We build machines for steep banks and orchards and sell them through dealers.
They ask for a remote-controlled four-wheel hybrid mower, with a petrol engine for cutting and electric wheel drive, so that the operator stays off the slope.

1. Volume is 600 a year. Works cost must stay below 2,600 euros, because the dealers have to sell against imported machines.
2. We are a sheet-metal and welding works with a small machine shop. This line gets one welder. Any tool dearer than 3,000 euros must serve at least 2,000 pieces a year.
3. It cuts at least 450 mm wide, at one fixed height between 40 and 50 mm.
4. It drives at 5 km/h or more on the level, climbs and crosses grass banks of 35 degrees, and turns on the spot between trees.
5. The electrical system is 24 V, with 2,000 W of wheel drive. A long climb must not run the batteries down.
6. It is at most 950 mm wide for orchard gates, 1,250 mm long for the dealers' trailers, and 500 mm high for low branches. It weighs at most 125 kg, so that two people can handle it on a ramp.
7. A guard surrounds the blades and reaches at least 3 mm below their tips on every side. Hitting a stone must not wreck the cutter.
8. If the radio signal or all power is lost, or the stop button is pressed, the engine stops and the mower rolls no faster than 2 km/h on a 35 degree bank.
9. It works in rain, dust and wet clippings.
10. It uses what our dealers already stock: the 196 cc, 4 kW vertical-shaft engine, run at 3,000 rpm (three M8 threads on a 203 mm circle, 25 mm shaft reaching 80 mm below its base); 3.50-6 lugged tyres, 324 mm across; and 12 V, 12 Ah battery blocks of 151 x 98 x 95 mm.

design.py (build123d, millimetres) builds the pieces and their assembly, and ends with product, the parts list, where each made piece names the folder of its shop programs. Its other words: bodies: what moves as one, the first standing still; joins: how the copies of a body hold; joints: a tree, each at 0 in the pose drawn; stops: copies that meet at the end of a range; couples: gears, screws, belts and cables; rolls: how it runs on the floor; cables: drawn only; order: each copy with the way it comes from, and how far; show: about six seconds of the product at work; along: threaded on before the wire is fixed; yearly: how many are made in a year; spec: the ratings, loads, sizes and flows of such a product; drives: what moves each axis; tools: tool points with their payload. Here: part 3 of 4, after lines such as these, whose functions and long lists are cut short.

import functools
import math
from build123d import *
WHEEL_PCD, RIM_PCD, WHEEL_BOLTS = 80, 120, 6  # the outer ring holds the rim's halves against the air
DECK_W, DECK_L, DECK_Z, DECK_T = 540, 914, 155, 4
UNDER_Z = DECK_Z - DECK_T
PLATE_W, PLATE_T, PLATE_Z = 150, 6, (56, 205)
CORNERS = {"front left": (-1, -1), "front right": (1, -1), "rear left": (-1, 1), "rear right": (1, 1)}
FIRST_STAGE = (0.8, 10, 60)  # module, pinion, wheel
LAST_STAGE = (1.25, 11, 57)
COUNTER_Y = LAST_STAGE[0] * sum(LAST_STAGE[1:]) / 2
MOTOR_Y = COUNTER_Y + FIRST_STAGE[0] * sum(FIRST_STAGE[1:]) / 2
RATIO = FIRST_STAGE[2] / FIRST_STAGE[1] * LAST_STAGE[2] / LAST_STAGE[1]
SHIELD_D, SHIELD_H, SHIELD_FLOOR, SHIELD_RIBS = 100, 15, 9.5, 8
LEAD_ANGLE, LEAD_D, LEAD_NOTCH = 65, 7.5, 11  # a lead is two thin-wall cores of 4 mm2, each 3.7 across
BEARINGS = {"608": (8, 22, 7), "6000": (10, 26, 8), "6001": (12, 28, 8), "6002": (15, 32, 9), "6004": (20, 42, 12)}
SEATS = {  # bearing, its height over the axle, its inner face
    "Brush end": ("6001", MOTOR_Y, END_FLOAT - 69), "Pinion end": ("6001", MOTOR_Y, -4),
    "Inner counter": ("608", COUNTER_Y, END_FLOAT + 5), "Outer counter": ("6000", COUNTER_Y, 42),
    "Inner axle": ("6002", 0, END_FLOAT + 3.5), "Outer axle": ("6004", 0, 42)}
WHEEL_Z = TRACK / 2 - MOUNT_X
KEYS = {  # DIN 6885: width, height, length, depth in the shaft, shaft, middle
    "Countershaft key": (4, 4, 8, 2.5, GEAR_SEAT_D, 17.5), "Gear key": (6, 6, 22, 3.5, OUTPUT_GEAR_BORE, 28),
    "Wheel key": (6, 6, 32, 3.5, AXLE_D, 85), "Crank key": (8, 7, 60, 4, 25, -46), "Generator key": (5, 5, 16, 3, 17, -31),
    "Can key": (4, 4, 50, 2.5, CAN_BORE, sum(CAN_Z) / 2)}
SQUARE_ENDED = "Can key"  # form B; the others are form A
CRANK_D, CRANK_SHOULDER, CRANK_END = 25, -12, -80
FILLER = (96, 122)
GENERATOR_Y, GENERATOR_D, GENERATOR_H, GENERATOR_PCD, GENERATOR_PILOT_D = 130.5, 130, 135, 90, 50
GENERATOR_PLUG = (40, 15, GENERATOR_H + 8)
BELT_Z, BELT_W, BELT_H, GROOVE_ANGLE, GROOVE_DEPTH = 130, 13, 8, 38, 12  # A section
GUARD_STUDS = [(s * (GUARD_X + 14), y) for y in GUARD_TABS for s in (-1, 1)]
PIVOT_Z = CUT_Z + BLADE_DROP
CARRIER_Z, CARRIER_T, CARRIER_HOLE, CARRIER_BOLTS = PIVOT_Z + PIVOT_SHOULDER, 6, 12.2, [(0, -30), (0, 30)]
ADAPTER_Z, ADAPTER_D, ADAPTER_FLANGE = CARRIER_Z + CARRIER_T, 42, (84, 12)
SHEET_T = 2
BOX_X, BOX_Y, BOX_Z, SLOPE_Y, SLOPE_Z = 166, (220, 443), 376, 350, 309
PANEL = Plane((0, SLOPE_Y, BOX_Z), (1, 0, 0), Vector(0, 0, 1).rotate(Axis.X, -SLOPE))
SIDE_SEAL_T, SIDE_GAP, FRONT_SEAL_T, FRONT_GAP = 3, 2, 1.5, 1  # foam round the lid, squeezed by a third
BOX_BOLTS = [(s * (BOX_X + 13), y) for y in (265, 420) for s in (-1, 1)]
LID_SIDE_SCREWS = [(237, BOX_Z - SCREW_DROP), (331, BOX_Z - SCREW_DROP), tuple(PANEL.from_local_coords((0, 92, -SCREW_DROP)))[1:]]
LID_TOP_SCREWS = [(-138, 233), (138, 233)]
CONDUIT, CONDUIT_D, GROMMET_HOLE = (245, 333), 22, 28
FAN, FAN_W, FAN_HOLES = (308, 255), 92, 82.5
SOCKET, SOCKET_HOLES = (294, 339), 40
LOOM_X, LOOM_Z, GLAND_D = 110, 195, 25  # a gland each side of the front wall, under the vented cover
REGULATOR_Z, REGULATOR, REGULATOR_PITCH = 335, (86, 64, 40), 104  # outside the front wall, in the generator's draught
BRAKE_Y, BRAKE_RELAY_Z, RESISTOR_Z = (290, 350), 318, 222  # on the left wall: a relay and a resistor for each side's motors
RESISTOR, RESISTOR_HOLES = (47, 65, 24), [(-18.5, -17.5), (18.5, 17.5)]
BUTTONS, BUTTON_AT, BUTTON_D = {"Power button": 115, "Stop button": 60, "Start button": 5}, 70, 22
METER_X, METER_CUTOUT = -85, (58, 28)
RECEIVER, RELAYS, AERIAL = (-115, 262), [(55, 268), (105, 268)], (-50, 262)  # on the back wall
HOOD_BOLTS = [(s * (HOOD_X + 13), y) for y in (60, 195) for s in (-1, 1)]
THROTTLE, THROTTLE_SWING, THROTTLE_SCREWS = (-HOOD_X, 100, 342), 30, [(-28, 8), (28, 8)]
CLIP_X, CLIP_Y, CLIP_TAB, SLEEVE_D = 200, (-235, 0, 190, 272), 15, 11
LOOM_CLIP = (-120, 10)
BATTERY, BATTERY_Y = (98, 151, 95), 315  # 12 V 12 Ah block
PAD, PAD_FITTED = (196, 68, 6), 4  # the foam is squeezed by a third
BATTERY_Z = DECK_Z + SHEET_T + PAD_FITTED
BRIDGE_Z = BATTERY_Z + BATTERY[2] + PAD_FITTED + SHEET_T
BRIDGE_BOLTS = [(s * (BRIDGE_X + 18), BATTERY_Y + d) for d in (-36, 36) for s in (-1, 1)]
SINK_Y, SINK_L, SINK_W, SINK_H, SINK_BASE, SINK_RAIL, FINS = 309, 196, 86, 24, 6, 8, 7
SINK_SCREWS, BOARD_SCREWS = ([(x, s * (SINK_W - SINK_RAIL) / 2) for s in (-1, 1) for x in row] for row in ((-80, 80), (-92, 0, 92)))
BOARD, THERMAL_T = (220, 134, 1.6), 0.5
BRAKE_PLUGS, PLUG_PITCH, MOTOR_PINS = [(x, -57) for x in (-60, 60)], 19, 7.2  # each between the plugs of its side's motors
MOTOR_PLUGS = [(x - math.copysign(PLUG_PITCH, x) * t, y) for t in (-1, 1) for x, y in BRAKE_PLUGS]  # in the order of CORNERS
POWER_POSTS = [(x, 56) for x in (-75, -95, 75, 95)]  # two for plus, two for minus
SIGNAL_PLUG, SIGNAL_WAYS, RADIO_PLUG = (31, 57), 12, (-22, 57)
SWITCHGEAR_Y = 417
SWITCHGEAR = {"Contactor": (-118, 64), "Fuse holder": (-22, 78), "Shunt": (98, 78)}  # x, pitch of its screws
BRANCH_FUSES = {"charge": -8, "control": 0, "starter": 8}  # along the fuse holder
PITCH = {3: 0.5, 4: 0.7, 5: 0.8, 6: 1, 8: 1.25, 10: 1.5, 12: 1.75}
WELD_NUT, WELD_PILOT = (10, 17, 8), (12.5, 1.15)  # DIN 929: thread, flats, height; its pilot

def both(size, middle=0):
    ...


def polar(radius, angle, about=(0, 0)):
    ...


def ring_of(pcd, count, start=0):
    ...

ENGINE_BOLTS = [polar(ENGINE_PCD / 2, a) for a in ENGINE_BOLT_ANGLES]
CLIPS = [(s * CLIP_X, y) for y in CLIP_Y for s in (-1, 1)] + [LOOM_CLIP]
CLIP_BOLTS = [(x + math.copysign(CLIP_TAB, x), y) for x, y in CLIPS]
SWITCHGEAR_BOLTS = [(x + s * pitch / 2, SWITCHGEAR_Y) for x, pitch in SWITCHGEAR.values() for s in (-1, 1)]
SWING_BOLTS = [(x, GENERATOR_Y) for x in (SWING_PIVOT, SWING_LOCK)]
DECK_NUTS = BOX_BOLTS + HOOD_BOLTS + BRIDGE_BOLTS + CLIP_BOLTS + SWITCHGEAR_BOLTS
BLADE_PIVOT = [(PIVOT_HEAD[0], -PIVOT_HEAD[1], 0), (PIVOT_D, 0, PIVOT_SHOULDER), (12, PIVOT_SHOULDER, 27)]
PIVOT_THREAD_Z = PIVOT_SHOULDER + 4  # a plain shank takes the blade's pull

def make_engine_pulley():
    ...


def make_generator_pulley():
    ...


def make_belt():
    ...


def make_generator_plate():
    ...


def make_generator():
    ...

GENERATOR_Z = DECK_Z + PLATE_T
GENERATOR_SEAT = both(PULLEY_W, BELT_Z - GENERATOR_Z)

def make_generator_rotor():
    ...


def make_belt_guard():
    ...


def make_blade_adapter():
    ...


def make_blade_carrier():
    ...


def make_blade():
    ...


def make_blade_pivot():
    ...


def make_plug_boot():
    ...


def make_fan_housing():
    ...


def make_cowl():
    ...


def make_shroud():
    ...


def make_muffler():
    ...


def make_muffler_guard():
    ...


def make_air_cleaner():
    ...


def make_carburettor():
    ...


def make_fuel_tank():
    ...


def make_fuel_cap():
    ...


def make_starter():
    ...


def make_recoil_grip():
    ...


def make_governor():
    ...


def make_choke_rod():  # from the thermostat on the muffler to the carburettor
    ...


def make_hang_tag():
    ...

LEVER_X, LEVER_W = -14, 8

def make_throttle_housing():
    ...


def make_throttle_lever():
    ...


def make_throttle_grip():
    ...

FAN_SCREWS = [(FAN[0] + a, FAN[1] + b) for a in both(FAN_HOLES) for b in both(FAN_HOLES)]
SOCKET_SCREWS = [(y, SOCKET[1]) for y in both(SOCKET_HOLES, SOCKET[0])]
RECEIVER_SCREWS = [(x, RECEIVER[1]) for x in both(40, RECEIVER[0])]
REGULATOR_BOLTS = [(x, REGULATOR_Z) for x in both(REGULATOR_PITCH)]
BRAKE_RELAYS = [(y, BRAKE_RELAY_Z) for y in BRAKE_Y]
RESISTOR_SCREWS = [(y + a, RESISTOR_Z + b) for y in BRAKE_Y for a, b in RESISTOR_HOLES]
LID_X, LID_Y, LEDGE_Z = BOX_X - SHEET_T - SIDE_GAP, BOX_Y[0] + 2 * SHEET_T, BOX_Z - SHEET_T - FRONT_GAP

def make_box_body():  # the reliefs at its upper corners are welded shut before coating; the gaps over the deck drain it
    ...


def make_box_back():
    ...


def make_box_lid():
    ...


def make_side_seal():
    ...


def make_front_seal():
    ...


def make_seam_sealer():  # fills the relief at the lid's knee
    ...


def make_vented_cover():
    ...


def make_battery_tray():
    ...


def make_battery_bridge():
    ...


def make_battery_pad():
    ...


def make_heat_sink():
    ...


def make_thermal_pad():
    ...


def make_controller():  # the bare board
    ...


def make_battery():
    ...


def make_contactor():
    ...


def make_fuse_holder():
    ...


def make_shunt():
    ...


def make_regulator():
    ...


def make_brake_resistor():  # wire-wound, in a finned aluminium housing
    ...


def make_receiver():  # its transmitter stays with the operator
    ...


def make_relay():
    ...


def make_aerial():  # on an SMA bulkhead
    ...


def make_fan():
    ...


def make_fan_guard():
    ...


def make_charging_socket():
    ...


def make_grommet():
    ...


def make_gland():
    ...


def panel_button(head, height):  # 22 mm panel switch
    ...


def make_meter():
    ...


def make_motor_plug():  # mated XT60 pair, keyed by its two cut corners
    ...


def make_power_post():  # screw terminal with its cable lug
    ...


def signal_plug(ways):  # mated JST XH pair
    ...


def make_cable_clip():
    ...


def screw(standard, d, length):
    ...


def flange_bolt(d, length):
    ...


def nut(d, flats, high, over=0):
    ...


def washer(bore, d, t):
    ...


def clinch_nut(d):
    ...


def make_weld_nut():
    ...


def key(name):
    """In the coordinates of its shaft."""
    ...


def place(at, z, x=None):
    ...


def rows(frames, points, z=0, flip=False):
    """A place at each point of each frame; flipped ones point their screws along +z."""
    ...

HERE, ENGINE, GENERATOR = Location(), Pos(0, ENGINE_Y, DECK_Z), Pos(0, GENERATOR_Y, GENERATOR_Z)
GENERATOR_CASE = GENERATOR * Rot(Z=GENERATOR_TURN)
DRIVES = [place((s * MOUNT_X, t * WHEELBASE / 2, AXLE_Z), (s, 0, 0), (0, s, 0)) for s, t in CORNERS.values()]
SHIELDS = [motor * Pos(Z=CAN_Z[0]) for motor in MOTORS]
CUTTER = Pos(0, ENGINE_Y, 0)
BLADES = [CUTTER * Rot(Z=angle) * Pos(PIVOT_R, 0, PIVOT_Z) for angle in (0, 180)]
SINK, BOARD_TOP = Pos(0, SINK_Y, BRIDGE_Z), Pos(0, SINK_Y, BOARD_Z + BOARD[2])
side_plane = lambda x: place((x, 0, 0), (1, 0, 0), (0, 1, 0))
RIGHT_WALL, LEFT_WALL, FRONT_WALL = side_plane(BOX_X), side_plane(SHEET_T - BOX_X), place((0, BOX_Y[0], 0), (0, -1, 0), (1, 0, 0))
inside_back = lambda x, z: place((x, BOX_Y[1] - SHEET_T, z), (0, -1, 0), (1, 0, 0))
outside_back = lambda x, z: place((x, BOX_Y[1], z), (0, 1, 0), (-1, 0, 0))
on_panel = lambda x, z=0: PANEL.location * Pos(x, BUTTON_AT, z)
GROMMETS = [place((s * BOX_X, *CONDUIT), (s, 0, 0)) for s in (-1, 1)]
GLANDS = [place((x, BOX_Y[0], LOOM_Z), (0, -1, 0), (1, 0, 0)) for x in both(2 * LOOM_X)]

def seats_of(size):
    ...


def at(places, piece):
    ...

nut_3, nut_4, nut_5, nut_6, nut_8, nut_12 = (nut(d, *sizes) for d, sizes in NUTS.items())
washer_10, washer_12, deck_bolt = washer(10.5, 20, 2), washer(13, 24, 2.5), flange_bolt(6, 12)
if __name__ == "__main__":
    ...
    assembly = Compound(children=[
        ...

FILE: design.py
        ENGINE * make_plug_boot(),  # Plug boot-1
        ENGINE * make_fan_housing(),  # Fan housing-1
        ENGINE * make_shroud(),  # Shroud-1
        ENGINE * make_cowl(),  # Cowl-1
        ENGINE * make_muffler(),  # Muffler-1
        ENGINE * make_muffler_guard(),  # Muffler guard-1
        ENGINE * make_air_cleaner(),  # Air cleaner-1
        ENGINE * make_carburettor(),  # Carburettor-1
        ENGINE * make_fuel_tank(),  # Fuel tank-1
        ENGINE * Pos(*FILLER, 228) * make_fuel_cap(),  # Fuel cap-1
        ENGINE * make_starter(),  # Starter-1
        ENGINE * make_recoil_grip(),  # Recoil grip-1
        ENGINE * make_governor(),  # Governor plate-1
        ENGINE * make_choke_rod(),  # Choke rod-1
        ENGINE * make_hang_tag(),  # Hang tag-1
        *at(rows([ENGINE], ENGINE_BOLTS, -DECK_T, True), flange_bolt(8, 20)),  # Engine bolt

        Pos(0, GENERATOR_Y, DECK_Z) * make_generator_plate(),  # Generator plate-1
        GENERATOR_CASE * make_generator(),  # Generator-1
        GENERATOR * make_generator_rotor(),  # Generator rotor-1
        *at(rows([GENERATOR], ring_of(GENERATOR_PCD, 4, 45), -PLATE_T, True), flange_bolt(8, 20)),  # Generator bolt
        *at(rows([HERE], SWING_BOLTS, GENERATOR_Z), washer_10),  # Swing washer
        *at(rows([HERE], SWING_BOLTS, GENERATOR_Z + 2), screw("ISO4017", 10, 25)),  # Swing bolt
        *at(rows([HERE], SWING_BOLTS, UNDER_Z, True), make_weld_nut()),  # Swing nut
        GENERATOR * key("Generator key"),  # Generator key-1
        Pos(0, GENERATOR_Y, BELT_Z) * make_generator_pulley(),  # Generator pulley-1
        GENERATOR * Pos(Z=GENERATOR_SEAT[0] - 2.5) * washer_12,  # Pulley washer-1
        GENERATOR * Pos(Z=GENERATOR_SEAT[0] - 2.5) * Rot(X=180) * nut_12,  # Pulley nut-1
        ENGINE * key("Crank key"),  # Crank key-1
        CUTTER * Pos(Z=BELT_Z) * make_engine_pulley(),  # Engine pulley-1
        Pos(Z=BELT_Z) * make_belt(),  # Belt-1
        HERE * make_belt_guard(),  # Belt guard-1
        *at(rows([HERE], GUARD_STUDS, UNDER_Z - SHEET_T, True), nut_6),  # Guard nut
        CUTTER * Pos(Z=ADAPTER_Z) * make_blade_adapter(),  # Blade adapter-1
        CUTTER * Pos(Z=CARRIER_Z) * make_blade_carrier(),  # Blade carrier-1
        *at(rows([CUTTER], CARRIER_BOLTS, CARRIER_Z, True), flange_bolt(10, 20)),  # Carrier bolt
        CUTTER * Pos(Z=CARRIER_Z - 4) * washer(10.5, 28, 4),  # Centre washer-1
        CUTTER * Pos(Z=CARRIER_Z - 4) * Rot(X=180) * screw("ISO4017", 10, 45),  # Centre bolt-1
        *at(rows(BLADES, [(0, 0)], 0.1), make_blade()),  # Blade
        *at(BLADES, make_blade_pivot()),  # Blade pivot
        *at(rows(BLADES, [(0, 0)], ADAPTER_Z - PIVOT_Z), nut_12),  # Blade nut

        HERE * make_battery_tray(),  # Battery tray-1
        *at([Pos(0, SINK_Y, z) for z in (DECK_Z + SHEET_T, BRIDGE_Z - SHEET_T - PAD[2])], make_battery_pad()),  # Battery pad
        *at([Pos(x, BATTERY_Y, BATTERY_Z) for x in both(BATTERY[0] + 1)], make_battery()),  # Battery
        HERE * make_battery_bridge(),  # Battery bridge-1
        *at(rows([HERE], BRIDGE_BOLTS, DECK_Z + 2 * SHEET_T), deck_bolt),  # Bridge bolt
        SINK * make_heat_sink(),  # Heat sink-1
        *at(rows([SINK], SINK_SCREWS, -SHEET_T, True), screw("ISO7045", 4, 10)),  # Sink screw
        SINK * Pos(Z=SINK_H) * make_thermal_pad(),  # Thermal pad-1
        BOARD_TOP * Pos(Z=-BOARD[2]) * make_controller(),  # Controller-1
        *at(rows([BOARD_TOP], BOARD_SCREWS), screw("ISO7045", 3, 8)),  # Board screw
        *at(rows([BOARD_TOP], MOTOR_PLUGS), make_motor_plug()),  # Motor plug
        *at(rows([BOARD_TOP], BRAKE_PLUGS), make_motor_plug()),  # Brake plug
        *at(rows([BOARD_TOP], POWER_POSTS), make_power_post()),  # Power post
        BOARD_TOP * Pos(*SIGNAL_PLUG) * signal_plug(SIGNAL_WAYS),  # Signal plug-1
        BOARD_TOP * Pos(*RADIO_PLUG) * signal_plug(6),  # Radio plug-1
        Pos(SWITCHGEAR["Contactor"][0], SWITCHGEAR_Y, DECK_Z) * make_contactor(),  # Contactor-1
        Pos(SWITCHGEAR["Fuse holder"][0], SWITCHGEAR_Y, DECK_Z) * make_fuse_holder(),  # Fuse holder-1
        Pos(SWITCHGEAR["Shunt"][0], SWITCHGEAR_Y, DECK_Z) * make_shunt(),  # Shunt-1
        *at(rows([HERE], SWITCHGEAR_BOLTS, DECK_Z + 4), deck_bolt),  # Switchgear bolt

        HERE * make_box_body(),  # Box body-1
        HERE * make_box_back(),  # Box back-1
        *at(rows([HERE], BOX_BOLTS, DECK_Z + SHEET_T), deck_bolt),  # Box bolt
        *at(GROMMETS, make_grommet()),  # Grommet
        *at(GLANDS, make_gland()),  # Gland
        *at(rows(GLANDS, [(0, 0)], -SHEET_T, True), nut(GLAND_D, 32, 6)),  # Gland nut
        FRONT_WALL * Pos(0, REGULATOR_Z) * make_regulator(),  # Regulator-1
        *at(rows([FRONT_WALL], REGULATOR_BOLTS, 4), deck_bolt),  # Regulator bolt
        *at(rows([FRONT_WALL], REGULATOR_BOLTS, -SHEET_T, True), clinch_nut(6)),  # Regulator nut
        *at(rows([LEFT_WALL], [(y, RESISTOR_Z) for y in BRAKE_Y]), make_brake_resistor()),  # Brake resistor
        *at(rows([LEFT_WALL], RESISTOR_SCREWS, -SHEET_T, True), screw("ISO7045", 4, 12)),  # Resistor screw
        *at(rows([LEFT_WALL], RESISTOR_SCREWS, 3.5), nut_4),  # Resistor nut
        RIGHT_WALL * Pos(*FAN, -SHEET_T - 25) * make_fan(),  # Fan-1
        RIGHT_WALL * Pos(*FAN) * make_fan_guard(),  # Fan guard-1
        *at(rows([RIGHT_WALL], FAN_SCREWS, 4), screw("ISO7045", 4, 40)),  # Fan screw
        *at(rows([RIGHT_WALL], FAN_SCREWS, -SHEET_T - 25, True), nut_4),  # Fan nut
        RIGHT_WALL * Pos(*SOCKET) * make_charging_socket(),  # Charging socket-1
        *at(rows([RIGHT_WALL], SOCKET_SCREWS, 4), screw("ISO7045", 3, 12)),  # Socket screw
        *at(rows([RIGHT_WALL], SOCKET_SCREWS, -SHEET_T, True), nut_3),  # Socket nut
        inside_back(*RECEIVER) * make_receiver(),  # Receiver-1
        *at([outside_back(*p) for p in RECEIVER_SCREWS], screw("ISO7045", 3, 8)),  # Receiver screw
        *at([inside_back(*p) for p in RELAYS] + rows([LEFT_WALL], BRAKE_RELAYS), make_relay()),  # Relay
        *at([outside_back(*p) for p in RELAYS] + rows([LEFT_WALL], BRAKE_RELAYS, -SHEET_T, True), screw("ISO7045", 5, 12)),  # Relay screw
        *at([inside_back(*p) * Pos(Z=2) for p in RELAYS] + rows([LEFT_WALL], BRAKE_RELAYS, 2), nut_5),  # Relay nut
        outside_back(*AERIAL) * make_aerial(),  # Aerial-1
        inside_back(*AERIAL) * nut(6.35, 8, 2),  # Aerial nut-1
        HERE * make_box_lid(),  # Box lid-1
        *at([side_plane(x) for x in (SHEET_T - BOX_X, BOX_X - SHEET_T - SIDE_SEAL_T)], make_side_seal()),  # Side seal
        Pos(Z=LEDGE_Z) * make_front_seal(),  # Front seal-1
        *at([side_plane(x) for x in (-LID_X, LID_X - 2 * SHEET_T)], make_seam_sealer()),  # Seam sealer
        *at([place((s * (LID_X - SHEET_T), *p), (-s, 0, 0)) for s in (-1, 1) for p in LID_SIDE_SCREWS], clinch_nut(5)),  # Lid nut
        *at(rows([HERE], LID_TOP_SCREWS, LEDGE_Z - SHEET_T, True), clinch_nut(5)),  # Flange nut
        *at([place((s * BOX_X, *p), (s, 0, 0)) for s in (-1, 1) for p in LID_SIDE_SCREWS] + rows([HERE], LID_TOP_SCREWS, BOX_Z), screw("ISO7045", 5, 10)),  # Lid screw
        on_panel(BUTTONS["Power button"]) * panel_button(22, 10),  # Power button-1
        on_panel(BUTTONS["Stop button"]) * panel_button(30, 24),  # Stop button-1
        on_panel(BUTTONS["Start button"]) * panel_button(22, 10),  # Start button-1
        *at([on_panel(x, -SHEET_T) * Rot(X=180) for x in BUTTONS.values()], nut(BUTTON_D, 26, 4)),  # Button nut
        on_panel(METER_X) * make_meter(),  # Meter-1

        HERE * make_vented_cover(),  # Vented cover-1
        *at(rows([HERE], HOOD_BOLTS, DECK_Z + SHEET_T), deck_bolt),  # Hood bolt
        Pos(*THROTTLE) * make_throttle_housing(),  # Throttle housing-1
        Pos(*THROTTLE) * make_throttle_lever(),  # Throttle lever-1
        Pos(*THROTTLE) * make_throttle_grip(),  # Throttle grip-1
        *at([Pos(*THROTTLE) * place((SHEET_T, *p), (1, 0, 0)) for p in THROTTLE_SCREWS], screw("ISO7045", 5, 12)),  # Throttle screw
        *at([Pos(x, y, DECK_Z) * Rot(Z=180 * (x < 0)) for x, y in CLIPS], make_cable_clip()),  # Cable clip
        *at(rows([HERE], CLIP_BOLTS, DECK_Z + 2), deck_bolt),  # Clip bolt
    ])


# ================================================================ The product
GREY, ORANGE, BLACK, ZINC, CAST = "#70767a paint", "#f2480f paint", "#1b1b1d paint", "zinc steel", "aluminium"
PLASTIC, RUBBER = "#232326 plastic", "black rubber"
S235, DC01, A380, GEAR_STEEL, C45 = "mild steel S235", "steel DC01", "aluminium A380", "case-hardening steel 16MnCr5", "steel C45"

MADE = {
    "Deck": (S235, GREY), "Stiffener": (S235, GREY), "Motor plate": (S235, GREY), "Skirt strip": (S235, "#8b8d88 paint"),
    "Middle flap": ("rubber NR", RUBBER), "Side flap": ("rubber NR", RUBBER),
    "Gear housing": (A380, CAST), "Gear cover": (A380, CAST), "End shield": (A380, CAST), "Gasket": ("card", "card"),
    "Motor can": (S235, BLACK), "Countershaft": (GEAR_STEEL, "steel"), "First gear": (GEAR_STEEL, "steel"), "Output gear": (GEAR_STEEL, "steel"),
    "Output shaft": ("alloy steel 42CrMo4", "blackened steel"), "Hub": (C45, BLACK), "Rim half": (DC01, BLACK),
    "Generator plate": (S235, GREY), "Engine pulley": (C45, ZINC), "Generator pulley": (C45, ZINC), "Belt guard": (DC01, GREY),
    "Blade adapter": (C45, ZINC), "Blade carrier": ("structural steel S355", ZINC), "Blade": ("alloy steel 42CrMo4", BLACK),
    "Blade pivot": ("alloy steel 42CrMo4", ZINC), "Battery tray": (DC01, ORANGE), "Battery pad": ("foam", "dark grey plastic"),
    "Battery bridge": (DC01, ORANGE), "Heat sink": ("aluminium 6063-T6", CAST), "Controller": ("FR4", "green plastic"),
    "Box body": (DC01, ORANGE), "Box back": (DC01, ORANGE), "Box lid": (DC01, ORANGE), "Vented cover": (DC01, ORANGE),
    "Baffle": (S235, GREY), "Side seal": ("foam", "dark grey plastic"), "Front seal": ("foam", "dark grey plastic")}
# Each screw is locked: by a nylon-insert nut, by a serrated flange, or else by medium threadlocker, which isn't drawn
STANDARD = {
    "Deck nut": "CLINCH M6", "Guard stud": "STUD M6x16", "Guard nut": "ISO7040 M6", "Skirt screw": "ISO7380 M6x16", "Skirt nut": "CLINCH M6",
    "Plate bolt": "ISO4017 M8x20", "Plate nut": "ISO7040 M8", "Upper mount screw": "ISO4762 M6x20", "Lower mount screw": "ISO10642 M6x20",
    "Case screw": "ISO4762 M6x30", "Cover screw": "ISO4762 M5x30", "Dowel": "ISO2338 4x12", "Motor screw": "ISO4762 M4x70", "Brush screw": "ISO7045 M3x6",
    "Rim bolt": "ISO4017 M8x16", "Rim nut": "ISO7040 M8", "Axle nut": "ISO7040 M12",
    "Swing washer": "ISO7089 M10", "Swing bolt": "ISO4017 M10x25", "Pulley washer": "ISO7089 M12",
    "Pulley nut": "ISO7040 M12", "Centre bolt": "ISO4017 M10x45", "Blade nut": "ISO7040 M12", "Sink screw": "ISO7045 M4x10",
    "Board screw": "ISO7045 M3x8", "Fan screw": "ISO7045 M4x40", "Fan nut": "ISO10511 M4", "Socket screw": "ISO7045 M3x12", "Socket nut": "ISO10511 M3",
    "Receiver screw": "ISO7045 M3x8", "Relay screw": "ISO7045 M5x12", "Relay nut": "ISO7040 M5", "Lid nut": "CLINCH M5", "Flange nut": "CLINCH M5",
    "Lid screw": "ISO7045 M5x10", "Throttle screw": "ISO7045 M5x12", "Regulator nut": "CLINCH M6", "Resistor screw": "ISO7045 M4x12",
    "Resistor nut": "ISO10511 M4"}
FLANGE_BOLTS = {"Wheel bolt": (8, 16), "Engine bolt": (8, 20), "Generator bolt": (8, 20), "Carrier bolt": (10, 20),
                **{f"{name} bolt": (6, 12) for name in ("Bridge", "Switchgear", "Regulator", "Box", "Hood", "Clip")}}


def thread(d, a, b, male=False, pitch=None):
    return {"male": male, "d": d, "pitch": pitch or PITCH[d], "from": list(a), "to": list(b)}


def threads(d, points, a, b):
    return [thread(d, (*p, a), (*p, b)) for p in points]


def bought(name, finish, material, grams, *tapped_holes):
    return {"bought": name, "finish": finish, "material": material, "grams": grams, **({"threads": sum(tapped_holes, [])} if tapped_holes else {})}


MOTOR_KIT = "wound armature with case-hardened pinion, 58 HRC, for a brushed DC motor 24 V 500 W 3000 rpm"
PETROL = "petrol engine 196 cc OHV 4 kW, vertical shaft 25 mm, 24 V starter and recoil start"
DYNAMO = "permanent-magnet generator 28 V 2000 W"
LEVER = "throttle control with friction lever"
STEEL, ALLOY, NYLON = "steel", "aluminium", "PA6"
ENGINE_PARTS = {
    "Crankcase": bought(PETROL, "#b9b2a6 paint", ALLOY, 5600, threads(8, ENGINE_BOLTS, 0, 22)),
    "Crankshaft": bought(PETROL, STEEL, STEEL, 4600, threads(10, [(0, 0)], CRANK_END, CRANK_END + 30)),
    "Rocker cover": bought(PETROL, ZINC, STEEL, 180), "Spark plug": bought(PETROL, "chrome", STEEL, 70), "Plug boot": bought(PETROL, RUBBER, "rubber", 20),
    "Fan housing": bought(PETROL, BLACK, STEEL, 520), "Shroud": bought(PETROL, "#c4122a plastic", "PP", 380),
    "Cowl": bought(PETROL, "#1d222b plastic", "PP", 520),
    "Muffler": bought(PETROL, "#3a342e paint", STEEL, 850), "Muffler guard": bought(PETROL, "#2b2926 paint", STEEL, 260),
    "Air cleaner": bought(PETROL, "#2c2b29 plastic", "PP", 300), "Carburettor": bought(PETROL, CAST, ALLOY, 330),
    "Fuel tank": bought(PETROL, PLASTIC, "HDPE", 300), "Fuel cap": bought(PETROL, PLASTIC, "HDPE", 30), "Starter": bought(PETROL, BLACK, STEEL, 900),
    "Recoil grip": bought(PETROL, PLASTIC, "PP", 25), "Governor plate": bought(PETROL, ZINC, STEEL, 110), "Choke rod": bought(PETROL, ZINC, STEEL, 20),
    "Hang tag": bought(PETROL, "#f0a800 paint", "card", 2)}
BOUGHT = {
    **ENGINE_PARTS,
    **{f"Bearing {size} {ring}": {"bought": f"ball bearing {size}-2RS", "finish": STEEL, "material": "bearing steel 100Cr6"} for size in BEARINGS
       for ring in ("inner", "outer")},
    **{name: {"bought": f"serrated flange bolt DIN 6921 M{d}x{length}, grade 8.8", "finish": ZINC, "material": STEEL,
              "threads": [thread(d, (0, 0, 0), (0, 0, -length), True)]} for name, (d, length) in FLANGE_BOLTS.items()},
    "Centre washer": bought("thick washer DIN 6340, 10.5 x 28 x 4", ZINC, STEEL, 17), "Axle washer": bought("thick washer DIN 6340, 13 x 35 x 5", ZINC, STEEL, 32),
    "Swing nut": bought("hexagon weld nut DIN 929 M10", GREY, "cold-heading steel C10C", 11, threads(WELD_NUT[0], [(0, 0)], -WELD_PILOT[1], WELD_NUT[2])),
    "Armature": bought(MOTOR_KIT, STEEL, STEEL, 900), "Commutator": bought(MOTOR_KIT, "copper", "copper", 230),
    "Coil winding": bought(MOTOR_KIT, "copper", "copper", 170),
    "Magnet": bought("permanent ferrite arc 95 x 77 x 36, grade Y30", "dark grey plastic", "ferrite", 78),  # bought unmagnetised
    "Brush holder": bought("brush holder with four sprung carbon brushes 24 V 45 A", "#6b4226 plastic", "bakelite", 45),
    "Lead grommet": bought("slot grommet for a 7.5 mm lead", RUBBER, "rubber", 1),
    "Oil seal": bought("lip seal 25 x 35 x 7 NBR", RUBBER, "rubber NBR", 6), "Gear spacer": bought("spacer ring 20 x 26 x 1", STEEL, STEEL, 2),
    "Seal sleeve": bought("hardened and ground inner ring LR 20 x 25 x 12.5", STEEL, "bearing steel 100Cr6", 16),
    **{name: bought("parallel key DIN 6885 {} {} x {} x {}".format("B" if name == SQUARE_ENDED else "A", *size), STEEL, STEEL,
                    round(math.prod(size[:3]) * 0.0074, 1)) for name, size in KEYS.items()},
    "Tyre": bought("lugged tyre 3.50-6", "#2e2d2b rubber", "rubber NR", 1650), "Inner tube": bought("inner tube 3.50-6 with rim tape", RUBBER, "rubber", 260),
    "Valve": bought("bent tyre valve TR87", RUBBER, "rubber", 12),
    "Generator": bought(DYNAMO, CAST, ALLOY, 3700, threads(8, ring_of(GENERATOR_PCD, 4, 45), 0, 18)),
    "Generator rotor": bought(DYNAMO, STEEL, STEEL, 2000, [thread(12, (0, 0, GENERATOR_SEAT[0] + 1), (0, 0, GENERATOR_SEAT[0] - 20), True)]),
    "Belt": bought("cogged V-belt AX30, 13 x 8", RUBBER, "rubber", 85),
    "Battery": bought("sealed lead-acid traction battery 12 V 12 Ah, M5 terminals", PLASTIC, "ABS", 3800),
    "Thermal pad": bought("insulating thermal pad 0.5 mm", "grey plastic", "silicone", 20),
    **{name: bought("XT60 plug and board socket 60 A", "yellow plastic", NYLON, 7) for name in ("Motor plug", "Brake plug")},
    "Brake resistor": bought("aluminium-housed resistor 0.15 ohm 100 W", "#b8922e paint", ALLOY, 115),
    "Shunt": bought("current shunt 200 A 50 mV on an insulating base", "brass", "brass", 130),
    "Seam sealer": bought("polyurethane seam sealer", RUBBER, "rubber", 0.3),
    "Power post": bought("board screw terminal M5 85 A", "tin", "brass", 6),
    "Signal plug": bought("JST XH plug and header, 12 ways", "white plastic", NYLON, 2),
    "Radio plug": bought("JST XH plug and header, 6 ways", "white plastic", NYLON, 1),
    "Contactor": bought("contactor 24 V 200 A, coil 6 W", PLASTIC, NYLON, 330),
    "Fuse holder": bought("fuse box with a main fuse 125 A and blade fuses 10 A, 5 A and 40 A", PLASTIC, NYLON, 100),
    "Regulator": bought("potted MOSFET rectifier and regulator 28 V 80 A with a shunt input, battery charge limited to 3.6 A", CAST, ALLOY, 420),
    "Receiver": bought("radio receiver 2.4 GHz 5 V, 6 channels with failsafe, in a set with its two-stick transmitter", PLASTIC, "ABS", 18, threads(3, [(x, 0) for x in both(40)], 0, 9)),
    "Relay": bought("relay 24 V 80 A, changeover", PLASTIC, NYLON, 45),
    "Aerial": bought("aerial 2.4 GHz on an SMA bulkhead", PLASTIC, "ABS", 12, [thread(6.35, (0, 0, 0), (0, 0, -10), True, 0.706)]),
    "Aerial nut": bought("SMA nut 1/4-36", "brass", "brass", 0.4, [thread(6.35, (0, 0, 0), (0, 0, 2), False, 0.706)]),
    "Fan": bought("fan 92 mm 24 V 3 W", PLASTIC, "PBT-GF30", 100),
    "Fan guard": bought("fan guard 92 mm with dust screen", PLASTIC, "ABS", 22),
    "Charging socket": bought("panel charging socket 24 V 10 A with cap", PLASTIC, NYLON, 15), "Grommet": bought("grommet 22 x 28", RUBBER, "rubber", 3),
    "Gland": bought("cable gland M25 x 1.5 with a three-hole insert", PLASTIC, NYLON, 15, [thread(GLAND_D, (0, 0, 0), (0, 0, -9), True, 1.5)]),
    "Gland nut": bought("gland nut M25 x 1.5", PLASTIC, NYLON, 3, [thread(GLAND_D, (0, 0, 0), (0, 0, 6), False, 1.5)]),
    **{name: bought(kind, colour, NYLON, 45, [thread(BUTTON_D, (0, 0, 0), (0, 0, -14), True, 1)]) for name, kind, colour in (
        ("Power button", "latching push switch 22 mm 24 V 5 A", "#12804a plastic"), ("Stop button", "emergency stop switch 22 mm 24 V 5 A", "#c0181e plastic"),
        ("Start button", "momentary push switch 22 mm 24 V 5 A", "#12804a plastic"))},
    "Button nut": bought("panel nut M22 x 1", ZINC, "brass", 6, [thread(BUTTON_D, (0, 0, 0), (0, 0, 4), False, 1)]),
    "Meter": bought("battery meter 24 V, snap-in", PLASTIC, "ABS", 22),
    "Throttle housing": bought(LEVER, "#2c2b29 plastic", NYLON, 110, [thread(5, (0, *p), (-12, *p)) for p in THROTTLE_SCREWS]),
    "Throttle lever": bought(LEVER, ZINC, STEEL, 20), "Throttle grip": bought(LEVER, "#38383a plastic", NYLON, 14),
    "Cable clip": bought("P-clip 11 mm", ZINC, STEEL, 7)}
PIECES = {**{name: {"folder": name.lower().replace(" ", "_"), "material": material, "finish": finish} for name, (material, finish) in MADE.items()},
          **{name: {"bought": size} for name, size in STANDARD.items()}, **BOUGHT}
PIECES["Blade pivot"]["threads"] = [thread(BLADE_PIVOT[-1][0], (0, 0, PIVOT_THREAD_Z), (0, 0, BLADE_PIVOT[-1][2]), True)]
PIECES["Skirt screw"]["finish"] = PIECES["Motor screw"]["finish"] = "brass"  # yellow zinc
PIECES["Upper mount screw"]["finish"] = PIECES["Plate bolt"]["finish"] = "blackened steel"


def some(name, count, k=0):
    """The k-th set of so many copies."""
    return [f"{name}-{k * count + n + 1}" for n in range(count)]


def rings(seat, k):
    size = SEATS[seat][0]
    return [f"Bearing {size} {ring}-{seats_of(size).index((k, seat)) + 1}" for ring in ("inner", "outer")]


def put(names, way=None, travel=60, **more):
    return {"put": [names] if isinstance(names, str) else names, **({"from": list(way), "travel": travel} if way else {}), **more}


def spot(frame, *point):
    return [round(v, 3) for v in (frame * Pos(*point)).position]


UP, DOWN, AHEAD, ASTERN = (0, 0, 1), (0, 0, -1), (0, -1, 0), (0, 1, 0)
# A motor gives its rated torque at 26 A, for 20 minutes from cold, and its peak at 40 A. A slope of 35 degrees asks 28 N m of a wheel, at 16 A,
# which it bears for good. The controller measures each motor's current, limits it to 40 A, and folds the limit back as the motor warms (I2t).
# The last gear stage bears 1080 MPa on its flanks at rated torque and 1370 at peak, the wheel's key 69 and 111.
# Each gearcase is packed with 60 g of grease, which isn't drawn
MOTOR_NM, MOTOR_PEAK_NM, MOTOR_RPM, GEAR_EFFICIENCY = 1.59, 2.5, 3000, 0.92
bodies, joins, joints, couples, drives, corner_steps, wheel_steps = {"frame": ["Deck-1"]}, [], [], [], [], [], []
for k, (corner, (s, t)) in enumerate(CORNERS.items()):
    one, out, inward = lambda name: f"{name}-{k + 1}", (s, 0, 0), (-s, 0, 0)
    inner = {seat: rings(seat, k)[0] for seat in SEATS}
    rims, magnets = some("Rim half", 2, k), some("Magnet", 4, k)
    armature = [one("Armature"), one("Commutator"), one("Coil winding")]
    wheel_bolts, rim_bolts, rim_nuts = (some(name, WHEEL_BOLTS, k) for name in ("Wheel bolt", "Rim bolt", "Rim nut"))
    bodies[f"{corner} wheel"] = [*map(one, ("Output shaft", "Gear key", "Output gear", "Gear spacer", "Seal sleeve", "Wheel key", "Hub", "Tyre", "Inner tube",
                                            "Valve", "Axle washer", "Axle nut")), *rims, *wheel_bolts, *rim_bolts, *rim_nuts,
                                 inner["Inner axle"], inner["Outer axle"]]
    bodies[f"{corner} countershaft"] = [*map(one, ("Countershaft", "Countershaft key", "First gear")), inner["Inner counter"], inner["Outer counter"]]
    bodies[f"{corner} motor"] = [*armature, inner["Brush end"], inner["Pinion end"]]
    joints += [{"name": f"{corner} {name}", "type": "hinge", "on": "frame", "moves": f"{corner} {name}", "at": spot(DRIVES[k], 0, y, z), "axis": [1, 0, 0]}
               for name, y, z in (("wheel", 0, WHEEL_Z), ("countershaft", COUNTER_Y, 26), ("motor", MOTOR_Y, -30))]
    couples += [{"follows": f"{corner} countershaft", "drive": f"{corner} wheel", "ratio": -LAST_STAGE[2] / LAST_STAGE[1],
                 "between": [one("Countershaft"), one("Output gear")]},
                {"follows": f"{corner} motor", "drive": f"{corner} countershaft", "ratio": -FIRST_STAGE[2] / FIRST_STAGE[1],
                 "between": [one("Armature"), one("First gear")]}]
    drives += [{"joint": f"{corner} wheel", "by": [one("Motor can"), one("Armature")], "rated": round(MOTOR_NM * RATIO * GEAR_EFFICIENCY),
                "peak": round(MOTOR_PEAK_NM * RATIO * GEAR_EFFICIENCY), "speed": round(6 * MOTOR_RPM / RATIO)}]
    for seat, shaft in (("Brush end", "Armature"), ("Pinion end", "Armature"), ("Inner counter", "Countershaft"), ("Outer counter", "Countershaft"),
                        ("Inner axle", "Output shaft"), ("Outer axle", "Output shaft")):
        joins += [[inner[seat], one(shaft), "press"]]
    joins += [[one("First gear"), one("Countershaft"), "press"], [one("Output gear"), one("Output shaft"), "press"],
              [one("Oil seal"), one("Gear cover"), "press"],
              *[[dowel, one("Gear housing"), "press"] for dowel in some("Dowel", 2, k)], *[[each, one("Motor can"), "glue"] for each in (*magnets, one("Can key"))],
              [one("Valve"), rims[1], "press"],  # the valve is part of the inner tube, and the air holds it in its hole
              *[[one("Tyre"), rim, "press"] for rim in rims]]  # the air presses the beads against the flanges
    corner_steps += [
        # Every bearing is pressed onto its shaft by its inner ring, and then slides into the castings
        {"group": f"{corner} countershaft", "steps": [put(one("Countershaft")), put(one("Countershaft key"), UP, 10), put(one("First gear"), inward, 25),
                                                      put(rings("Inner counter", k), inward, 15), put(rings("Outer counter", k), out, 15)]},
        {"group": f"{corner} axle", "steps": [put(one("Output shaft")), put(one("Gear key"), UP, 10), put(one("Output gear"), out, 115),
                                              put(one("Gear spacer"), out, 90), put(rings("Outer axle", k), out, 90), put(rings("Inner axle", k), inward, 15)]},
        {"group": f"{corner} gears", "steps": [put(f"@{corner} countershaft"), put(f"@{corner} axle", DOWN, 20)]},
        {"group": f"{corner} cover", "steps": [put(one("Gear cover")), put(one("Oil seal"), inward, 40)]},
        {"group": f"{corner} armature", "steps": [put(armature), put(rings("Pinion end", k), out, 35), put(rings("Brush end", k), inward, 15)]},
        {"group": f"{corner} field", "steps": [put(one("Motor can")), put(one("Can key"), inward, 55), put(magnets, inward, 55)]},
        # The armature goes into the open shield while the brushes can be held back, and the can goes over it afterwards
        {"group": f"{corner} motor", "steps": [put(one("End shield")), put(one("Brush holder"), out, 20), put(some("Brush screw", 2, k), out, 20),
                                               put(one("Lead grommet"), out, 20), put(f"@{corner} armature", out, 25), put(f"@{corner} field", out, 85)]},
        {"group": f"{corner} drive", "steps": [
            put(one("Gear housing")), put(some("Dowel", 2, k), out, 15), put(f"@{corner} gears", out, 35), put(one("Gasket"), out, 105),
            put(f"@{corner} cover", out, 105), put(some("Cover screw", 3, k) + some("Case screw", 4, k), out, 35), put(one("Seal sleeve"), out, 75),
            put(f"@{corner} motor", inward, 40), put(some("Motor screw", 4, k), inward, 75), put(one("Motor plate"), inward, 80),
            put(some("Upper mount screw", 2, k) + some("Lower mount screw", 2, k), inward, 25)]},
        put(f"@{corner} drive", out, 90), put(some("Plate bolt", 6, k), out, 25), put(some("Plate nut", 6, k), inward, 15)]
    wheel_steps += [
        {"group": f"{corner} wheel", "steps": [
            put(rims[0]), put(one("Tyre"), out, 80),
            put(one("Inner tube"), in_place="opened"),  # it goes in flat with its valve, and is pumped to 2 bar once the rim is bolted
            put(rims[1], out, 50), put(one("Valve"), DOWN, 8), put(rim_bolts, out, 50), put(rim_nuts, inward, 45), put(one("Hub"), inward, 60),
            put(wheel_bolts, out, 50)]},
        put(one("Wheel key"), UP, 10), put(f"@{corner} wheel", out, 90), put(one("Axle washer"), out, 30), put(one("Axle nut"), out, 30)]

bodies |= {
    "cutter": ["Crankshaft-1", "Crank key-1", "Engine pulley-1", "Blade adapter-1", "Blade carrier-1", "Centre washer-1", "Centre bolt-1",
               *some("Carrier bolt", 2), *some("Blade pivot", 2), *some("Blade nut", 2)],
    "generator": ["Generator rotor-1", "Generator key-1", "Generator pulley-1", "Pulley washer-1", "Pulley nut-1"],
    "blade 1": ["Blade-1"], "blade 2": ["Blade-2"], "throttle": ["Throttle lever-1", "Throttle grip-1"]}
joints += [
    {"name": "cutter", "type": "hinge", "on": "frame", "moves": "cutter", "at": spot(ENGINE, 0, 0, 0), "axis": list(DOWN)},
    {"name": "generator", "type": "hinge", "on": "frame", "moves": "generator", "at": spot(GENERATOR, 0, 0, 0), "axis": list(DOWN)},
    *[{"name": f"blade {n + 1}", "type": "hinge", "on": "cutter", "moves": f"blade {n + 1}", "at": spot(blade, 0, 0, 2), "axis": list(UP)} for n,
      blade in enumerate(BLADES)],
    {"name": "throttle", "type": "hinge", "on": "frame", "moves": "throttle", "at": spot(Pos(*THROTTLE), LEVER_X, 0, 0), "axis": [1, 0, 0],
     "range": [-THROTTLE_SWING, THROTTLE_SWING], "holds_by": ["Throttle housing-1", "Throttle lever-1"]}]
couples += [{"follows": "generator", "drive": "cutter", "between": ["Generator pulley-1", "Engine pulley-1"], "belt": "Belt-1"}]
drives += [{"joint": "cutter", "by": ["Crankcase-1", "Crankshaft-1"], "rated": 11, "peak": 12, "speed": 18000}]
BOARD_PLUGS = [*some("Motor plug", 4), *some("Brake plug", 2), *some("Power post", 4), "Signal plug-1", "Radio plug-1"]
LID_SEALS = [*some("Side seal", 2), "Front seal-1"]
DECK_INSERTS = [some("Deck nut", len(DECK_NUTS)), some("Guard stud", 4), some("Skirt nut", 11), some("Skirt nut", 11, 1)]
joins += [
    *[[each, "Deck-1", "weld"] for each in some("Stiffener", 2) + some("Baffle", 2)],  # MIG: stitched to the top, and full seams to both sides
    ["Box back-1", "Box body-1", "weld"], *[[each, "Deck-1", "weld"] for each in some("Swing nut", 2)],  # spot and projection welds
    ["Battery pad-1", "Battery tray-1", "glue"], ["Battery pad-2", "Battery bridge-1", "glue"], *[[each, "Box lid-1", "glue"] for each in LID_SEALS],  # self-adhesive
    *[[each, "Box lid-1", "glue"] for each in some("Seam sealer", 2)],
    *[[each, "Deck-1", "press"] for each in sum(DECK_INSERTS, [])],
    *[[each, "Box lid-1", "press"] for each in some("Lid nut", 6)], *[[each, "Box body-1", "press"] for each in some("Flange nut", 2) + some("Regulator nut", 2)],
    *[[each, "Box body-1", "snap"] for each in some("Grommet", 2)], ["Meter-1", "Box lid-1", "snap"],
    *[[each, "Controller-1", "solder"] for each in BOARD_PLUGS]]  # only the socket of each mated pair is soldered
PANEL_UP, PANEL_DOWN = tuple(PANEL.z_dir), tuple(-PANEL.z_dir)
order = [
    put("Deck-1"), put(DECK_INSERTS[0] + some("Swing nut", 2), DOWN, 120), put(DECK_INSERTS[1], UP, 20),
    *[put(nuts, path=[[0, y, 0], [0, 0, -130]]) for nuts, y in zip(DECK_INSERTS[2:], (12, -12))], put(some("Stiffener", 2), DOWN, 120),
    put(some("Baffle", 2), DOWN, 120), *corner_steps,
    put([f"{name}-1" for name in ENGINE_PARTS], UP, 100), put(some("Engine bolt", 3), DOWN, 25),
    {"group": "generator", "steps": [put(["Generator-1", "Generator rotor-1"]), put("Generator plate-1", DOWN, 70), put(some("Generator bolt", 4), DOWN, 25)]},
    put("@generator", UP, 300), put(some("Swing washer", 2), UP, 20), put(some("Swing bolt", 2), UP, 30),
    put(["Crank key-1", "Generator key-1"], (1, 0, 0), 10), put(["Engine pulley-1", "Generator pulley-1"], DOWN, 80), put("Pulley washer-1", DOWN, 25),
    put("Pulley nut-1", DOWN, 25),
    put("Belt-1", in_place="wound"),  # it slips on with the generator swung forward, and the swing bolts are tightened once it is taut
    put("Belt guard-1", DOWN, 90), put(some("Guard nut", 4), DOWN, 15),
    {"group": "cutter", "steps": [put("Blade carrier-1"), put(some("Blade", 2), DOWN, 10), put(some("Blade pivot", 2), DOWN, 30),
                                  put(some("Blade nut", 2), UP, 20),
                                  put("Blade adapter-1", UP, 20), put(some("Carrier bolt", 2), DOWN, 25)]},
    put("@cutter", DOWN, 90), put("Centre washer-1", DOWN, 10), put("Centre bolt-1", DOWN, 55),
    put("Battery tray-1", UP, 40), put("Battery pad-1", UP, 40), put(some("Battery", 2), UP, 60),
    {"group": "bridge", "steps": [put("Battery bridge-1"), put("Heat sink-1", UP, 20), put(some("Sink screw", 4), DOWN, 110), put("Battery pad-2", DOWN, 110)]},
    put("@bridge", UP, 120), put(some("Bridge bolt", 4), UP, 15),
    put("Thermal pad-1", UP, 10),
    {"group": "controller", "steps": [put("Controller-1"), put(BOARD_PLUGS, UP, 10)]}, put("@controller", UP, 20), put(some("Board screw", 6), UP, 15),
    put([f"{name}-1" for name in SWITCHGEAR], UP, 40), put(some("Switchgear bolt", 6), UP, 15),
    {"group": "box", "steps": [
        put("Box body-1"), put("Box back-1", ASTERN, 30), put(some("Flange nut", 2), DOWN, 10), put(some("Regulator nut", 2), ASTERN, 10),
        put("Grommet-1", (-1, 0, 0), 10), put("Grommet-2", (1, 0, 0), 10), put(some("Gland", 2), AHEAD, 15), put(some("Gland nut", 2), ASTERN, 15),
        put("Regulator-1", AHEAD, 20), put(some("Regulator bolt", 2), AHEAD, 15), put(some("Brake resistor", 2) + some("Relay", 2, 1), (1, 0, 0), 20),
        put(some("Resistor screw", 4) + some("Relay screw", 2, 1), (-1, 0, 0), 15), put(some("Resistor nut", 4) + some("Relay nut", 2, 1), (1, 0, 0), 40),
        put("Fan-1", (-1, 0, 0), 30), put(["Fan guard-1", "Charging socket-1"], (1, 0, 0), 25),
        put(some("Fan screw", 4) + some("Socket screw", 2), (1, 0, 0), 45),
        put(some("Fan nut", 4) + some("Socket nut", 2), (-1, 0, 0), 10), put(["Receiver-1", *some("Relay", 2)], AHEAD, 20),
        put(["Aerial-1", *some("Receiver screw", 2), *some("Relay screw", 2)], ASTERN, 15), put(["Aerial nut-1", *some("Relay nut", 2)], AHEAD, 15)]},
    put("@box", UP, 230), put(some("Box bolt", 4), UP, 15),
    {"group": "lid", "steps": [put("Box lid-1"), put(some("Lid nut", 3), (1, 0, 0), 10), put(some("Lid nut", 3, 1), (-1, 0, 0), 10),
                               put(some("Seam sealer", 2), in_place="poured"), put(LID_SEALS[0], (-1, 0, 0), 10), put(LID_SEALS[1], (1, 0, 0), 10),
                               put(LID_SEALS[2], AHEAD, 25),
                               put([*[f"{name}-1" for name in BUTTONS], "Meter-1"], PANEL_UP, 45), put(some("Button nut", 3), PANEL_DOWN, 45)]},
    put("@lid", UP, 100), put(some("Lid screw", 3), (-1, 0, 0), 15), put(some("Lid screw", 3, 1), (1, 0, 0), 15), put(["Lid screw-7", "Lid screw-8"], UP, 15),
    {"group": "hood", "steps": [put("Vented cover-1"), put(["Throttle housing-1", "Throttle lever-1", "Throttle grip-1"], (-1, 0, 0), 30),
                                put(some("Throttle screw", 2), (1, 0, 0), 15)]},
    put("@hood", UP, 280), *[put(some("Hood bolt", 4)[n::2], path=[[0, 0, 30], [s * 150, 0, 0]]) for n, s in enumerate((-1, 1))],
    put(some("Cable clip", len(CLIPS)), UP, 15), put(some("Clip bolt", len(CLIPS)), UP, 15),
    *[step for n, way in enumerate((AHEAD, ASTERN)) for step in (
        put([f"Middle flap-{n + 1}", *some("Side flap", 2, n)], way, 20), put(f"Skirt strip-{n + 1}", way, 20), put(some("Skirt screw", 11, n), way, 25))],
    *wheel_steps]


def cable(d, finish, *corners, radius=None):
    """A cable on the frame that runs straight from corner to corner and rounds each one."""
    corners, radius = [Vector(p) for p in corners], radius or 3.3 * d
    legs = [b - a for a, b in zip(corners, corners[1:])]
    wanted = [0, *(radius * math.tan(math.radians(a.get_angle(b)) / 2) for a, b in zip(legs, legs[1:])), 0]
    share = [min(1, leg.length / (wanted[n] + wanted[n + 1] or 1)) for n, leg in enumerate(legs)]
    cut = [0, *(w * min(a, b) for w, a, b in zip(wanted[1:], share, share[1:])), 0]
    through = []
    for n, way in enumerate(leg.normalized() for leg in legs):
        ends = [corners[n] + way * cut[n], corners[n + 1] - way * cut[n + 1]]
        through += [["frame", [round(v, 2) for v in p], [round(v, 3) for v in way]] for p in ends[:1 + ((ends[1] - ends[0]).length > 0.5)]]
    return {"d": d, "finish": finish, "through": through}


# Supply rails
#   24 V main, 104 A at rated power, 160 A peak: two 12 V blocks in series > 125 A fuse > contactor > two pairs of posts on the controller,
#      and back through the shunt. The leads are 16 mm2, and 10 mm2 to each post.
#   28 V charge, 72 A: generator (three cores of 10 mm2) > regulator > right gland (2 x 16 mm2) > the main fuse's load side and the shunt's load side.
#      The regulator reads the shunt by a twin lead, and lowers its voltage to hold the batteries' charge to 3.6 A.
#   24 V logic, 1 A: 5 A fuse > power button > signal plug, pin 12.
#   24 V run, 0.6 A: power button > stop button > coils of the contactor and both brake relays and, through pins 4 and 6, of both engine relays.
#   12 V, 0.2 A (gate drivers) and 5 V, 0.2 A (microcontroller, receiver): made on the controller.
# Loads
#   Four wheel motors, 26 A rated, 40 A peak: two H-bridges, one a side, and a shunt in each motor's lead that reads driving and braking current.
#      XT60 plugs and 2 x 4 mm2 leads in conduit. No encoders.
#   Contactor and brake relays (Relay-3 and -4): a low-side output, pin 1. It closes once the bus is precharged and the sticks are centred.
#   Brake resistors: each lies across the motors of a side, through a brake plug and its relay's normally closed contact.
#   Starter, 25 A: 40 A fuse > starter relay > left gland, and back by a lead of its own. Start button: an input on the signal plug.
#   Starter relay and ignition relay: low-side outputs on the signal plug. The ignition relay grounds the ignition when it is off.
#   Fan: a fourth low-side output. Meter: 24 V logic from the signal plug. Receiver: radio plug, its aerial outside the steel. Charging socket: 10 A fuse.
# Stop
#   The stop button, the power button, a blown fuse or a flat battery drop the contactor and all relays. So does the controller, on a lost radio
#   signal, a current that it can't limit, or its watchdog. The engine stops, and the resistors brake the motors with 40 A each from full speed.
#   Without any power they then hold the mower to 1.6 km/h on 35 degrees and 0.6 on 15. While the logic is alive it shorts the slowed motors
#   through the bridges, which leaves 0.6 km/h on 35 degrees. The gearmotors have no holding brake: the mower is parked level, or across the slope.
# The lugs and terminal boots aren't drawn, and the microcontroller's program isn't written
def moved(p, x=0, y=0, z=0):
    return (p[0] + x, p[1] + y, p[2] + z)


RED, BLUE = "red rubber", "blue rubber"
PLUS, LINK_A, LINK_B, MINUS = [(x + pole, BATTERY_Y + 62, BATTERY_Z + BATTERY[2] + 5) for x in both(BATTERY[0] + 1) for pole in (-30, 30)]
PLUS_POSTS, MINUS_POSTS = ([spot(BOARD_TOP, *p, 12) for p in pair] for pair in (POWER_POSTS[:2], POWER_POSTS[2:]))
CONTACTOR, FUSE, SHUNT = [(x, SWITCHGEAR_Y, DECK_Z) for x, _ in SWITCHGEAR.values()]
SHUNT_IN, COMMON = moved(SHUNT, -18, 0, 30), moved(SHUNT, 18, 0, 30)  # the batteries' side, and the return of every load
COIL_PLUS, COIL_MINUS = moved(CONTACTOR, 5, -14, 52), moved(CONTACTOR, -5, -14, 52)
CONTACT_OUT, CONTACT_IN, FUSE_OUT, FUSE_IN = moved(CONTACTOR, -11, 0, 64), moved(CONTACTOR, 11, 0, 64), moved(FUSE, -20, 0, 36), moved(FUSE, 20, 0, 36)
STARTER_RELAY, IGNITION_RELAY = [(x, BOX_Y[1] - SHEET_T - 28, z - 25) for x, z in RELAYS]
FUSED = {name: moved(FUSE, x, -10, 30) for name, x in BRANCH_FUSES.items()}
RUN_Z, DROP_X, GENERATOR_OUT = DECK_Z + SLEEVE_D / 2 + 1, BOX_X + 25, spot(GENERATOR_CASE, *GENERATOR_PLUG)
pin = lambda n: spot(BOARD_TOP, SIGNAL_PLUG[0] + 2.5 * (n - (SIGNAL_WAYS + 1) / 2), SIGNAL_PLUG[1], 10)
from_pin = lambda n, *way: (pin(n), moved(pin(n), z=9), moved(pin(n), 0, 15, 9), moved(pin(n), 0, 17, -20), *way)
button = lambda name, side, *way: (spot(on_panel(BUTTONS[f"{name} button"] + 5 * side), 0, 0, -40),
                                   spot(on_panel(BUTTONS[f"{name} button"] + 5 * side), 0, 0, -50), *way)
on_engine = lambda *p: spot(ENGINE, *p)
on_regulator = lambda z, out: spot(FRONT_WALL, REGULATOR[0] / 2, REGULATOR_Z + z, out)
on_brake_relay = lambda y, u, v, out=0: spot(LEFT_WALL, y + u, BRAKE_RELAY_Z - 25 + v, 28 + out)


def loom(x, z, level):
    """A lead's way across the back of the batteries at a level, and at x, z in the bundle through the left gland and its clip."""
    bundle = [(-LOOM_X, 345, LOOM_Z), (-LOOM_X, 175, LOOM_Z), (LOOM_CLIP[0], 85, RUN_Z), (LOOM_CLIP[0], LOOM_CLIP[1] - 20, RUN_Z)]
    return (10, 397, level), (x - LOOM_X - 2, 397, level), *[moved(p, x, 0, z) for p in bundle]


def charge_lead(height, x, z):
    """A lead's way from a height on the regulator, at x, z through the right gland, to the back of the batteries."""
    start = on_regulator(height, 26)
    return start, moved(start, 42 + height), (LOOM_X + x, 160 + x, 295), (LOOM_X + x, 160 + x, LOOM_Z + z), (LOOM_X + x, 401, LOOM_Z + z)


cables, conduits = [], []
for k, (s, t) in enumerate(CORNERS.values()):
    y, z = CONDUIT[0] + t * SLEEVE_D / 2, CONDUIT[1]
    plug = spot(BOARD_TOP, *MOTOR_PLUGS[k], 24)
    brush, cuff, mouth = (spot(SHIELDS[k], *polar(r, LEAD_ANGLE), -SHIELD_FLOOR / 2) for r in (34, 54, 78))
    run = {(-1, -1): [(-CLIP_X, y, RUN_Z), (-CLIP_X, -272, RUN_Z), (-181, -325, 256), moved(mouth, 36, 26, -12)],
           (1, -1): [(CLIP_X, y, RUN_Z), (CLIP_X, -272, RUN_Z), (CLIP_X + 16, -298, 290)],
           (-1, 1): [(-CLIP_X, y - 4, RUN_Z), (-CLIP_X, 302, RUN_Z), (-DROP_X - 20, 305, 296)],
           (1, 1): [(CLIP_X, y - 4, RUN_Z), (CLIP_X, 298, RUN_Z), (DROP_X + 22, 335, 296), moved(mouth, 14, -46, 4)]}[s, t]
    bend = (s * DROP_X, y, z)
    cables += [cable(LEAD_D, RUBBER, plug, (plug[0], plug[1], z + 2 + 8 * (t > 0)), (s * 135, y, z), bend, *run, mouth, cuff, brush)]
    conduits += [cable(SLEEVE_D, PLASTIC, (s * (BOX_X - 8), y, z), bend, *run, mouth, cuff, radius=3.3 * LEAD_D)]
for y, at_board in zip(BRAKE_Y, BRAKE_PLUGS):
    feed, back = (spot(BOARD_TOP, x, at_board[1], 24) for x in both(MOTOR_PINS, at_board[0]))
    low, high = (spot(LEFT_WALL, y, z, RESISTOR[2] / 2 + 2.5) for z in both(RESISTOR[1] + 18, RESISTOR_Z))
    common, closed, level = on_brake_relay(y, -8, 8), on_brake_relay(y, -8, -8), feed[2] + 12
    cables += [cable(3.7, RED, feed, moved(feed, z=12), (feed[0], y - 8, level), (-100, y - 8, level), moved(common, 16), common),
               cable(3.7, RED, closed, moved(closed, 13), (closed[0] + 13, y, high[2] - 4), high),
               cable(3.7, RUBBER, back, moved(back, z=12), (back[0], y + 18, level), (-118, y + 18, level), (-118, y + 18, low[2]), (-132, y, low[2]), low)]
cables += [
    cable(7, RUBBER, LINK_A, LINK_B),
    cable(7, RED, PLUS, moved(PLUS, 18, 36), moved(FUSE_IN, z=69), FUSE_IN),
    cable(7, RED, FUSE_OUT, moved(FUSE_OUT, z=53), moved(CONTACT_IN, z=25), CONTACT_IN),
    *[cable(6, RED, CONTACT_OUT, moved(CONTACT_OUT, z=26), moved(post, x, 34, 3), post) for post, x in zip(PLUS_POSTS, (-40, -36))],
    cable(7, RUBBER, MINUS, moved(MINUS, 0, 8, 4), moved(SHUNT_IN, 0, -8, 80), moved(SHUNT_IN, 0, 0, 30), SHUNT_IN),
    *[cable(6, RUBBER, COMMON, moved(COMMON, 0, -10, 28), moved(post, x, 38, -25), moved(post, x, 22, 12), post) for post, x in zip(MINUS_POSTS, (8, 0))],
    *[cable(6, RUBBER, start, moved(start, y=k - 27), (end[0] + 29 - k, start[1] + k - 27, end[2]), moved(end, 29 - k), end) for k in (-7, 0, 7)
      for start, end in [(moved(GENERATOR_OUT, k), on_regulator(-20, 25 + k))]],
